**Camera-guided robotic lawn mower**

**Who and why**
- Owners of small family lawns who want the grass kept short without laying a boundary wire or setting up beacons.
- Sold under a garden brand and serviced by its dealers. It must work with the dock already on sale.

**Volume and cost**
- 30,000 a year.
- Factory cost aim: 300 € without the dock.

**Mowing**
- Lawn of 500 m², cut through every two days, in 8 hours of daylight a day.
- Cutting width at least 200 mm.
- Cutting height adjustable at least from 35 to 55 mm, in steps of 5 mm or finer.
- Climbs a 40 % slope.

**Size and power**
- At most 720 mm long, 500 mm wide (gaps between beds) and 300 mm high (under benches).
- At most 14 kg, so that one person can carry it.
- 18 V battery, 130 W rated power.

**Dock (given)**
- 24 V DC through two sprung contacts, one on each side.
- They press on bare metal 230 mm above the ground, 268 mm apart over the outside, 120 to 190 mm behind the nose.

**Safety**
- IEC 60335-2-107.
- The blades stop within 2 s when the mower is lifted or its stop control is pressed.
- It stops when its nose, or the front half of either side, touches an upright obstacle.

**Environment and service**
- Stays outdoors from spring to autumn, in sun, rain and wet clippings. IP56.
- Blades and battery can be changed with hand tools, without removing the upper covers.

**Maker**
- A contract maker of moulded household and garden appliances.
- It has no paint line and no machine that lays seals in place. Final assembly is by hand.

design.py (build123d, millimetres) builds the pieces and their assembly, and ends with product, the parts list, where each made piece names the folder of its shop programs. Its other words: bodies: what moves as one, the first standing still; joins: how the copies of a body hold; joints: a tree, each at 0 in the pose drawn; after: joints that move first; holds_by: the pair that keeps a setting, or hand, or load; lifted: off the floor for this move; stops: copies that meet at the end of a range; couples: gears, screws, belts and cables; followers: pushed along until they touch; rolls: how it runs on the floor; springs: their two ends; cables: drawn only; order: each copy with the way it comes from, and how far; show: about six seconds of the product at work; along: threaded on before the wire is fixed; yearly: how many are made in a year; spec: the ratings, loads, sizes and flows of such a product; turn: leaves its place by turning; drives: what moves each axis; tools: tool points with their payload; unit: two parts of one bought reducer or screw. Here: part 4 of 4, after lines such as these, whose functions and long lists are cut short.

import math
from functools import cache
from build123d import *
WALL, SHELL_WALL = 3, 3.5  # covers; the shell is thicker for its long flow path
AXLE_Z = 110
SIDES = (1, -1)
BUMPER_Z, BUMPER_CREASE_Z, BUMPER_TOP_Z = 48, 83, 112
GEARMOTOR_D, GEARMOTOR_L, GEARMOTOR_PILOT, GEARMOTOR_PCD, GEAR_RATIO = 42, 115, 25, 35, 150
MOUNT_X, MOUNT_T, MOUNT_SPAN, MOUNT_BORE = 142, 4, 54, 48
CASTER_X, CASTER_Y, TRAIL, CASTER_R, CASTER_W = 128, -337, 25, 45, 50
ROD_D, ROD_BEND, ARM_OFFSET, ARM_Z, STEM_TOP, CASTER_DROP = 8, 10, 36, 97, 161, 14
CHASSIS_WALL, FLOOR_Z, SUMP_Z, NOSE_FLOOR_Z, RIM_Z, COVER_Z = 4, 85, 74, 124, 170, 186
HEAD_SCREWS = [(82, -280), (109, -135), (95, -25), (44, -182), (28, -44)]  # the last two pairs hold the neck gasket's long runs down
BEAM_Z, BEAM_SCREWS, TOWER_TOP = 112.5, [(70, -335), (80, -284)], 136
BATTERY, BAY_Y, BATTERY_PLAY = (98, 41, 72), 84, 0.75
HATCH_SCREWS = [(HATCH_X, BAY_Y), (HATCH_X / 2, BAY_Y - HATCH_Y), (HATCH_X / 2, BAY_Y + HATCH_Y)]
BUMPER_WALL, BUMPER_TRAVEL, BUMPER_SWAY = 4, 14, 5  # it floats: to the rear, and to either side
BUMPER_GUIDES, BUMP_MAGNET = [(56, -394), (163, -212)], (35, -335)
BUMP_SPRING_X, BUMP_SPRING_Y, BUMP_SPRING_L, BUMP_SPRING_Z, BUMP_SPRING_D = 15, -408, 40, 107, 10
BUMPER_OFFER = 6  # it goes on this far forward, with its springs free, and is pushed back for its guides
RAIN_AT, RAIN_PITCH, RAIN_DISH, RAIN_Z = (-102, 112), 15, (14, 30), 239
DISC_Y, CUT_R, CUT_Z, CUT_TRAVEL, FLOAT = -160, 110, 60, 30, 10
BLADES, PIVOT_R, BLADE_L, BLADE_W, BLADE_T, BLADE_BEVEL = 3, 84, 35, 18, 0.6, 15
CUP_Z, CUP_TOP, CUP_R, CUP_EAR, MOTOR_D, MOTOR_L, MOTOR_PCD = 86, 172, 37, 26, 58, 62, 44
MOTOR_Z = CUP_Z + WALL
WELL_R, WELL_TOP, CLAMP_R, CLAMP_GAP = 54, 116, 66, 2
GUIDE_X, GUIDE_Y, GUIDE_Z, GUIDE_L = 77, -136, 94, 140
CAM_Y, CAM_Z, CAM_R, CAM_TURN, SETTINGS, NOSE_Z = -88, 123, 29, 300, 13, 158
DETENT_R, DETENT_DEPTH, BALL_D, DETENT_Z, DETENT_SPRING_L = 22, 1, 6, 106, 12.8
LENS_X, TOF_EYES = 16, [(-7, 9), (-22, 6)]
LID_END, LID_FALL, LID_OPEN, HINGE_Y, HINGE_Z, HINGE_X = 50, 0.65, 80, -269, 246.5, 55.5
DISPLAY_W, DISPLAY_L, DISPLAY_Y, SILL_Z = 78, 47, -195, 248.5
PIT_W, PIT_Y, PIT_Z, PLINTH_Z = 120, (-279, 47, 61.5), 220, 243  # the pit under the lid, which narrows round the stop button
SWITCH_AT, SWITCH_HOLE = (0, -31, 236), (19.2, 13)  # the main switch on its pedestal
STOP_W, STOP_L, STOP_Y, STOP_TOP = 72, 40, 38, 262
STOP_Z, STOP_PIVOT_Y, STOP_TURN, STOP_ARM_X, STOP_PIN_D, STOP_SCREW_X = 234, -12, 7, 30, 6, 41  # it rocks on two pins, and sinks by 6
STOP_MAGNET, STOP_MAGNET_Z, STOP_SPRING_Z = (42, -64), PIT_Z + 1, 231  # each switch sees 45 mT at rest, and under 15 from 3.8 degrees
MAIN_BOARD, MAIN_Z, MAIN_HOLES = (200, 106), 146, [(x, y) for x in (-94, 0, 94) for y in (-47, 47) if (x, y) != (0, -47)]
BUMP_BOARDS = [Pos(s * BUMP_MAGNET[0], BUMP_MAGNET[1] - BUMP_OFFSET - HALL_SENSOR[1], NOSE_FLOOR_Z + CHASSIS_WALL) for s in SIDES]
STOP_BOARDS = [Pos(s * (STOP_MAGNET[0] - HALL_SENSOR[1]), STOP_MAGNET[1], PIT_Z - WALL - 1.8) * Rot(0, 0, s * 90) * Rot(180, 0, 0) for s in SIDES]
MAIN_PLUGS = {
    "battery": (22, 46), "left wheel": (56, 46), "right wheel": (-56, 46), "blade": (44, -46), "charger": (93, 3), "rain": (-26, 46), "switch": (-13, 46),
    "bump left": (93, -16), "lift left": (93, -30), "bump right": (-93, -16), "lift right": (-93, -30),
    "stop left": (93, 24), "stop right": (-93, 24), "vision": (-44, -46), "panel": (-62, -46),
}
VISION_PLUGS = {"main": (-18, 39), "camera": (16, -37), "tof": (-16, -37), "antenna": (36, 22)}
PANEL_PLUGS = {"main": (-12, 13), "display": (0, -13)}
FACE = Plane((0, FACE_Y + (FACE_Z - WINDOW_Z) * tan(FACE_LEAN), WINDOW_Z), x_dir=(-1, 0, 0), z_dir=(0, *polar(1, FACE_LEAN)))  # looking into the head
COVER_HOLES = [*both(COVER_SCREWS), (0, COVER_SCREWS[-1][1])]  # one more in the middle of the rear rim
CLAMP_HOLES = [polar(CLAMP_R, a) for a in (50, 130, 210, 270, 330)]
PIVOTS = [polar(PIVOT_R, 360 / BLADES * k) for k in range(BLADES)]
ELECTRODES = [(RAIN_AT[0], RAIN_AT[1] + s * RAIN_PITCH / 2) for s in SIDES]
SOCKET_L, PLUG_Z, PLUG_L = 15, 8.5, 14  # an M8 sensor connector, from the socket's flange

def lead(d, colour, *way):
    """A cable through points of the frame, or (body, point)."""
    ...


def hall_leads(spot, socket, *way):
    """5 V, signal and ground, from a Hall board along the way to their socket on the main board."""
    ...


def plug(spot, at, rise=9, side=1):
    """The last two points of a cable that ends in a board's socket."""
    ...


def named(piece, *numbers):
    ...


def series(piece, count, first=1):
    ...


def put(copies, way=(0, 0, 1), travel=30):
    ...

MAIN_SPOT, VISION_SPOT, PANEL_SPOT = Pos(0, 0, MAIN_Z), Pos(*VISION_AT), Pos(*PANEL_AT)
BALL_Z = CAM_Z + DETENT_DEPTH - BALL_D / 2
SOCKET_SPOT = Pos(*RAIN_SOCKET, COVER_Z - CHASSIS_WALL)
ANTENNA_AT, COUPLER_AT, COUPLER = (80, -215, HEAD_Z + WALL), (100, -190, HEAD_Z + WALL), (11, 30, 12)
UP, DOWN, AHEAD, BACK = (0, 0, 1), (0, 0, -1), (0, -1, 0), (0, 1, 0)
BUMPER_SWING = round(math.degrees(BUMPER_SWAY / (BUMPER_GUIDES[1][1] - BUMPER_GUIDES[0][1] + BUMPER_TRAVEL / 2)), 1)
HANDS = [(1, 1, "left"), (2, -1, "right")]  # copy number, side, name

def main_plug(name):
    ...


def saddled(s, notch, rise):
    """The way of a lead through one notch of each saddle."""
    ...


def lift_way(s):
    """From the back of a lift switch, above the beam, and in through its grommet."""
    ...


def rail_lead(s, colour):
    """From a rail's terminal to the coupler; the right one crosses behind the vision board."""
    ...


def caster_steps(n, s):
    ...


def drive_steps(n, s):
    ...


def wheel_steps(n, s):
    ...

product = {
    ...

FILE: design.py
    "joints": [
        *({"name": f"{hand} {part}", "type": "hinge", "on": "frame", "moves": f"{hand} {part}", "at": [s * x, 0, AXLE_Z], "axis": [1, 0, 0]} for _, s, hand in HANDS for part, x in (("wheel", MOUNT_X), ("rotor", MOUNT_X - 80))),
        *({"name": f"{hand} caster", "type": "turn-slide", "on": "frame", "moves": f"{hand} caster", "at": [s * CASTER_X, CASTER_Y, BEAM_Z], "axis": UP, "range": {"slide": [-CASTER_DROP, 0], "turn": [-180, 180]}, "lifted": True, "holds_by": "load"} for _, s, hand in HANDS),
        *({"name": f"{hand} caster wheel", "type": "hinge", "on": f"{hand} caster", "moves": f"{hand} caster wheel", "at": [s * CASTER_X, CASTER_Y + TRAIL, CASTER_R], "axis": [1, 0, 0]} for _, s, hand in HANDS),
        {"name": "knob", "type": "hinge", "on": "frame", "moves": "knob", "at": [0, CAM_Y, CAM_Z], "axis": UP, "range": [0, CAM_TURN], "holds_by": ["Detent ball-1", "Height cam-1"]},
        {"name": "detent", "type": "slide", "on": "frame", "moves": "detent", "at": [0, CAM_Y + DETENT_R, BALL_Z], "axis": UP, "range": [-DETENT_DEPTH - 0.2, 0]},
        {"name": "height", "type": "slide", "on": "frame", "moves": "cutting unit", "at": [0, GUIDE_Y, CUP_TOP], "axis": UP, "range": [-CUT_TRAVEL, FLOAT]},
        {"name": "disc", "type": "hinge", "on": "cutting unit", "moves": "disc", "at": [0, DISC_Y, MOTOR_Z], "axis": UP},
        *({"name": f"blade {n}", "type": "hinge", "on": "disc", "moves": f"blade {n}", "at": [x, DISC_Y + y, CUT_Z], "axis": UP} for n, (x, y) in enumerate(PIVOTS, 1)),
        {"name": "bumper", "type": "turn-slide", "on": "frame", "moves": "bumper", "at": [0, BUMPER_GUIDES[1][1], BUMPER_TOP_Z], "axis": BACK, "about": UP,
         "range": {"slide": [0, BUMPER_TRAVEL], "turn": [-BUMPER_SWING, BUMPER_SWING]}, "after": {"bumper.slide": BUMPER_TRAVEL / 2}},
        {"name": "stop button", "type": "hinge", "on": "frame", "moves": "stop button", "at": [0, STOP_PIVOT_Y, STOP_Z], "axis": [-1, 0, 0], "range": [0, STOP_TURN]},
        {"name": "lid", "type": "hinge", "on": "frame", "moves": "lid", "at": [0, HINGE_Y, HINGE_Z], "axis": [1, 0, 0], "range": [0, LID_OPEN], "holds_by": "hand"},
    ],
    "stops": [
        *({"joint": "knob", "at": at, "between": ["Height knob-1", "Roof-1"]} for at in (0, CAM_TURN)),
        *({"joint": "bumper.slide", "at": at, "between": ["Bumper-1", "Bumper guide-3"]} for at in (0, BUMPER_TRAVEL)),
        *({"joint": "stop button", "at": at, "between": ["Stop button-1", "Roof-1"]} for at in (0, STOP_TURN)),
        {"joint": "lid", "at": 0, "between": ["Lid-1", "Roof-1"]}, {"joint": "lid", "at": LID_OPEN, "between": ["Lid-1", "Front panel-1"]},
    ],
    "couples": [{"follows": f"{hand} rotor", "drive": f"{hand} wheel", "ratio": GEAR_RATIO, "between": [f"Gearmotor rotor-{n}", f"Gearmotor output-{n}"], "unit": True} for n, _, hand in HANDS],
    "followers": [{"joint": "height", "between": ["Motor cup-1", "Height cam-1"], "toward": -1}, {"joint": "detent", "between": ["Detent ball-1", "Height cam-1"], "toward": 1}],
    "drives": [
        *({"joint": f"{hand} wheel", "by": [f"Gearmotor case-{n}", f"Gearmotor rotor-{n}"], "rated": 4.5, "peak": 9, "speed": 210} for n, _, hand in HANDS),
        {"joint": "disc", "by": ["Blade motor stator-1", "Blade motor rotor-1"], "rated": 0.25, "peak": 0.5, "speed": 13800},
    ],
    "tools": [{"on": "Cutting disc-1", "at": [0, DISC_Y, CUT_Z], "payload_kg": 0}],
    "rolls": {"along": AHEAD, "wheels": [*([f"{hand} wheel", f"Tyre-{n}"] for n, _, hand in HANDS), *([f"{hand} caster wheel", f"Caster outer half-{n}", f"Caster inner half-{n}"] for n, _, hand in HANDS)]},
    "springs": [
        *({"copy": f"Bumper spring-{n}", "from": ["bumper", [s * BUMP_SPRING_X, BUMP_SPRING_Y, BUMP_SPRING_Z]], "to": ["frame", [s * BUMP_SPRING_X, BUMP_SPRING_Y + BUMP_SPRING_L, BUMP_SPRING_Z]]} for n, s, _ in HANDS),
        {"copy": "Stop spring-1", "from": ["frame", [0, STOP_Y, STOP_SPRING_Z]], "to": ["stop button", [0, STOP_Y, STOP_TOP - WALL]]},
        {"copy": "Detent spring-1", "from": ["frame", [0, CAM_Y + DETENT_R, DETENT_Z]], "to": ["detent", [0, CAM_Y + DETENT_R, DETENT_Z + DETENT_SPRING_L]]},
        {"copy": "Bellows-1", "from": ["frame", [0, DISC_Y, WELL_TOP]], "to": ["cutting unit", [0, DISC_Y, CUP_Z]]},
    ],
    # Rails: the battery gives 18 V, 20 A at most, through a 15 A fuse and two transistors on the main board. The main switch under the lid works them: off, every load is dead.
    # The dock gives 24 V through the charging rails and a diode bridge, so they are dead off the dock. A charger on the main board holds 1.8 A and 20.9 V, from 0 to 45 C.
    # The main board steps 18 V down to 5 V, 3 A (Hall switches and sensors; the vision board through a load switch) and 3.3 V, 0.5 A (controller, tilt sensor, panel).
    # Wheel motors: limited to 3 A, and blade motor: to 7.7 A, each by its three-phase driver of 8 A, which also reports the phase currents. With the logic that is 14.2 A at most.
    # Each motor's lead carries its phases and Hall sensors.
    # Stop button: two Hall boards, which conduct only while they see their magnets. Either one, or a broken lead, gates off the high sides of all three drivers.
    # The controller then brakes by chopping the low sides at 6 A, which stops the disc in half a second, and latches the stop.
    # Bump boards and lift switches go to controller inputs, and so do the rain electrodes, through a suppressor diode and a resistor. Both lift switches, one for a second, or the tilt sensor stop the blade.
    # Camera and range sensor plug into the vision board, the antenna into its Wi-Fi module, the display into the panel board.
    # All leads are plugged into the main board before the cover goes on. Those to the head wait in the neck and are plugged in there; the rain lead ends in a socket in the cover.
    # The battery's lead is plugged into the pack, and its loop lets the pack out of the hatch.
    "cables": [
        lead(4, "red", (MAIN_PLUGS["battery"][0] - 7, BAY_Y, FLOOR_Z + BATTERY[2] + 11.5), (3, 88, 169), (-12, 102, 169), (-30, 86, 169), (-12, 67, 169), (14, 56, 171), *main_plug("battery")),
        *(lead(4, "grey", (s * 40, GEARMOTOR_D / 2 - 0.5, AXLE_Z), (s * 42, 32, 112), (s * 62, 54, 120), (s * 72, 70, 140), (s * 72, 68, 159), (s * 64, 57, 172), *main_plug(f"{hand} wheel")) for _, s, hand in HANDS),
        lead(4.5, "grey", ("cutting unit", (0, DISC_Y - 10, MOTOR_Z + MOTOR_L)), ("cutting unit", (0, DISC_Y - 12, MOTOR_Z + MOTOR_L + 4)), ("cutting unit", (0, DISC_Y - 28, 162)), ("cutting unit", (0, DISC_Y - 46, 161)),
             (35, -240, 148), (90, -238, 152), *saddled(1, 0, 3), (100, -72, 163), (62, -58, 171), *main_plug("blade")),
        *(core for n, s, hand in HANDS for core in hall_leads(BUMP_BOARDS[n - 1], f"bump {hand}", (s * 48, -305, 148), (s * 92, -258, 154), *saddled(s, 1, 1.5), (s * 118, -60, 159), (s * 108, -24, 168))),
        *(lead(2.5, "blue", *lift_way(s), (s * 96, -262, 162), *saddled(s, 1, 6), (s * 116, -72, 163), (s * 103, -42, 168), *main_plug(f"lift {hand}")) for _, s, hand in HANDS),
        *(core for n, s, hand in HANDS for core in hall_leads(STOP_BOARDS[n - 1], f"stop {hand}", (s * 54, -67, 198), (s * 57, -67, 183), (s * 60, -40, 171), (s * 84, 12, 169))),
        *(rail_lead(s, colour) for s, colour in zip(SIDES, ("red", "black"))),
        *(lead(2, colour, (COUPLER_AT[0] + s * 2, COUPLER_AT[1] + COUPLER[1] / 2, COUPLER_AT[2] + 7), (100 + s * 2, -160, 201), (99 + s * 2, -100, 203), (85 + s * 2, -80, 201), (82 + s * 2, -70, 184), (82 + s * 2, -54, 170),
               (86 + s * 2, -8, 170), *plug(MAIN_SPOT * Pos(0, s * 1.25), MAIN_PLUGS["charger"], 11)) for s, colour in zip(SIDES, ("red", "black"))),
        *(lead(1.6, "green", (x + 7.5, y, RAIN_Z - WALL - 0.4), (x + 14, y, RAIN_Z - 5), *(tuple((SOCKET_SPOT * Pos(0, s * 1.5, PLUG_Z + PLUG_L + up)).position) for up in (10, 0))) for s, (x, y) in zip(SIDES, ELECTRODES)),
        lead(3, "green", *(tuple((SOCKET_SPOT * Pos(0, 0, z)).position) for z in (-10, -16)), (-67, 96, 159), (-61, 80, 169), (-42, 66, 171), (-29, 53, 168), *main_plug("rain")),
        lead(2.5, "black", *((0, SWITCH_AT[1], SWITCH_AT[2] - down) for down in (17, 24)), (6, -46, 205), (16, -63, 201), (20, -66, 184), (18, -50, 170), (-6, 20, 170), (-12, 40, 167), *main_plug("switch")),
        lead(3, "black", *main_plug("vision")[::-1], (-40, -56, 172), (-33, -66, 186), (-30, -80, 203), (-28, -160, 206), (-20, -222, 213), *plug(VISION_SPOT, VISION_PLUGS["main"], 7)),
        lead(3, "black", *main_plug("panel")[::-1], (-68, -60, 173), (-72, -72, 188), (-68, -92, 208), (-26, -130, 211), *plug(PANEL_SPOT, PANEL_PLUGS["main"], 9, -1)),
        *(lead(0.5, "orange", tuple((FACE * Pos(-x, -8, z)).position), tuple((FACE * Pos(-x, -8, z + 6)).position), (x, -328, 212), *plug(VISION_SPOT, VISION_PLUGS[name], 5)) for name, x, z in (("camera", LENS_X, 13.6), ("tof", -LENS_X, 13.6))),
        lead(0.5, "orange", (0, DISPLAY_Y + 14, PLINTH_Z - WALL - 4), (0, DISPLAY_Y + 15, 229), (0, DISPLAY_Y + 23, 220), *plug(PANEL_SPOT, PANEL_PLUGS["display"], 4, -1)),
        lead(1.2, "black", (ANTENNA_AT[0], ANTENNA_AT[1] - 15, ANTENNA_AT[2] + 0.8), (ANTENNA_AT[0] - 2, ANTENNA_AT[1] - 17, 196), (50, -250, 210), *plug(VISION_SPOT, VISION_PLUGS["antenna"], 5)),
    ],
    "order": [
        put("Tub-1"),
        put("Caster beam-1", DOWN, 40), put(series("Beam screw", 4), DOWN), put(named("Bush", 1, 2), UP, 14), put(named("Bush", 3, 4), DOWN),
        *caster_steps(1, 1), *caster_steps(2, -1), *drive_steps(1, 1), *drive_steps(2, -1),
        put(series("Guide rod", 2), UP, 90), put("Bellows-1", UP, 90), put("Clamp ring-1", UP, 90), put(series("Clamp screw", len(CLAMP_HOLES)), UP, 70),
        put("Detent spring-1", UP, 70), put("Detent ball-1", UP, 60), put("Height cam-1", UP, 60),
        {"group": "cutting unit", "steps": [put("Motor cup-1"), put("Bush-5", UP, 14), put("Bush-6", DOWN, 14), put("Blade motor O-ring-1", UP, 100), put(["Blade motor stator-1", "Blade motor rotor-1"], UP, 110),
                                            put(series("Blade motor screw", 3), DOWN), put("Disc hub-1", DOWN), put("Spindle washer-1", DOWN), put("Spindle screw-1", DOWN), put("Set screw-1", (1, 0, 0))]},
        put("@cutting unit", UP, 180), put("Guide bridge-1", UP, 140), put(series("Bridge screw", 2), UP, 110),
        put(series("Hall board", 2), UP, 45), put(series("Hall board screw", 4), UP, 45), put("Main board-1", UP, 40), put(series("Main board screw", len(MAIN_HOLES)), UP, 40),
        put("Main seal-1", UP, 45),
        {"group": "cover", "steps": [put("Chassis cover-1"), put("Vent-1"), put("Rain socket-1", DOWN), put("Rain socket nut-1")]},
        put("@cover", UP, 75), put(series("Cover screw", len(COVER_HOLES))),
        {"group": "battery", "steps": [put("Battery-1"), put("Battery pad-1")]}, put("@battery", DOWN, 90),
        {"group": "hatch", "steps": [put("Battery hatch-1"), put("Hatch O-ring-1")]}, put("@hatch", DOWN), put(series("Hatch screw", 2 * len(HATCH_SCREWS)), DOWN),
        *wheel_steps(1, 1), *wheel_steps(2, -1),
        {"group": "bumper", "steps": [put("Bumper-1"), put(named("Magnet", 1, 2)), put(series("Bumper spring", 2))]},
        {"put": ["@bumper"], "path": [[0, -BUMPER_OFFER, 0], [0, 0, -130]]}, put(series("Bumper guide", 4), DOWN), put(series("Bumper screw", 4), DOWN),
        {"group": "shell", "steps": [put("Shell-1"), put("Collar-1", UP, 80), put("Rain plate-1"), put(series("Rain electrode", 2)), put(series("Rain terminal", 2), DOWN), put(series("Electrode nut", 2), DOWN)]},
        put("@shell", UP, 120), put(series("Shell screw", 6), DOWN, 60), {"put": ["Rain plug-1"], "path": [[0, 0, 8], [0, 110, 0]]}, put("Tail-1", BACK, 100), put(series("Tail screw", 4), BACK, 60),
        put("Neck gasket-1", UP, 70),
        {"group": "sensors", "steps": [put("Sensor window-1"), put(["Camera-1", "Range sensor-1"], FACE.z_dir), put(series("Sensor screw", 4), FACE.z_dir)]},
        {"group": "vision", "steps": [put("Vision board-1"), put("Vision processor-1"), put("Heat sink-1")]},
        {"group": "head", "steps": [put("Head-1"), {"put": ["@sensors"], "path": [[0, 20, 0], [0, 0, 60]]},
                                    *(step for n, s, _ in HANDS for step in (put(f"Charging rail-{n}", (s, 0, 0), 50), *(put(f"Rail {part}-{n}", (-s, 0, 0), 14) for part in ("back nut", "terminal")),
                                                                                put(named("Rail nut", n, n + 2), (-s, 0, 0), 12))),
                                    put("@vision", UP, 60), put(series("Vision board screw", 4), UP, 60), put(["Antenna-1", "Charge coupler-1"], UP, 60)]},
        put("@head", UP, 70), put(series("Head screw", 2 * len(HEAD_SCREWS)), UP, 70), put("Head seal-1"), put("Drain O-ring-1", UP, 50),
        {"group": "button", "steps": [put("Stop button-1"), put(named("Magnet", 3, 4))]},
        {"group": "roof", "steps": [put("Roof-1"), put(["Display-1", "Key mat-1"], DOWN), put("Panel board-1", DOWN), put(series("Panel board screw", 4), DOWN), put(named("Hall board", 3, 4), DOWN),
                                    put(series("Hall board screw", 4, 5), DOWN), put("Magnet-7"), put("Main switch-1", UP, 40), put("Stop spring-1", UP, 40), put("@button", UP, 40), put(series("Stop screw", 2)), put("Knob O-ring-1", UP, 40)]},
        put("@roof", UP, 50), put(series("Roof screw", 6), UP, 50), put("Height knob-1", UP, 70), put("Knob screw-1", UP, 65),
        put("Front panel-1"), put(series("Panel screw", 2)),
        {"group": "lid", "steps": [put("Lid-1"), put("Display window-1"), put("Magnet-8", DOWN)]},
        {"put": ["@lid"], "turn": {"at": [0, HINGE_Y, HINGE_Z], "axis": [1, 0, 0], "angle": 45}, "path": [[0, 0, -1.5], [0, 5, -5], [0, 23, 0], [0, 0, 50]]},
        put("Shield-1", DOWN, 50), put(series("Shield screw", 3), DOWN, 40),
        {"group": "disc", "steps": [put("Cutting disc-1"), put(series("Insert", BLADES), UP)]}, put("@disc", DOWN), put(series("Disc screw", 3), DOWN),
        put(series("Blade", BLADES), DOWN), put(series("Blade screw", BLADES), DOWN),
    ],
    "show": [
        {"move": {"lid": 70}, "seconds": 0.7},
        {"move": {"knob": CAM_TURN}, "seconds": 1},
        {"move": {"lid": 0}, "seconds": 0.6},
        {"move": {"disc": 2160, "roll": 450}, "seconds": 2, "steady": True},
        {"move": {"disc": 2340, "bumper.slide": BUMPER_TRAVEL / 2, "bumper.turn": BUMPER_SWING}, "seconds": 0.2, "steady": True},
        {"move": {"disc": 2520, "bumper.slide": BUMPER_TRAVEL, "bumper.turn": 0}, "seconds": 0.2, "steady": True},
        {"move": {"disc": 2880, "bumper.slide": 0, "left caster.turn": 180, "right caster.turn": -180, "roll": 400}, "seconds": 0.6, "steady": True},
        {"move": {"disc": 3600, "roll": 200}, "seconds": 0.9, "steady": True},
        {"move": {"stop button": STOP_TURN}, "seconds": 0.3},
    ],
    "spec": {"size": [432, 650, STOP_TOP], "grams": 12000, "volts": 18, "watts": 130, "ip": 56},
}
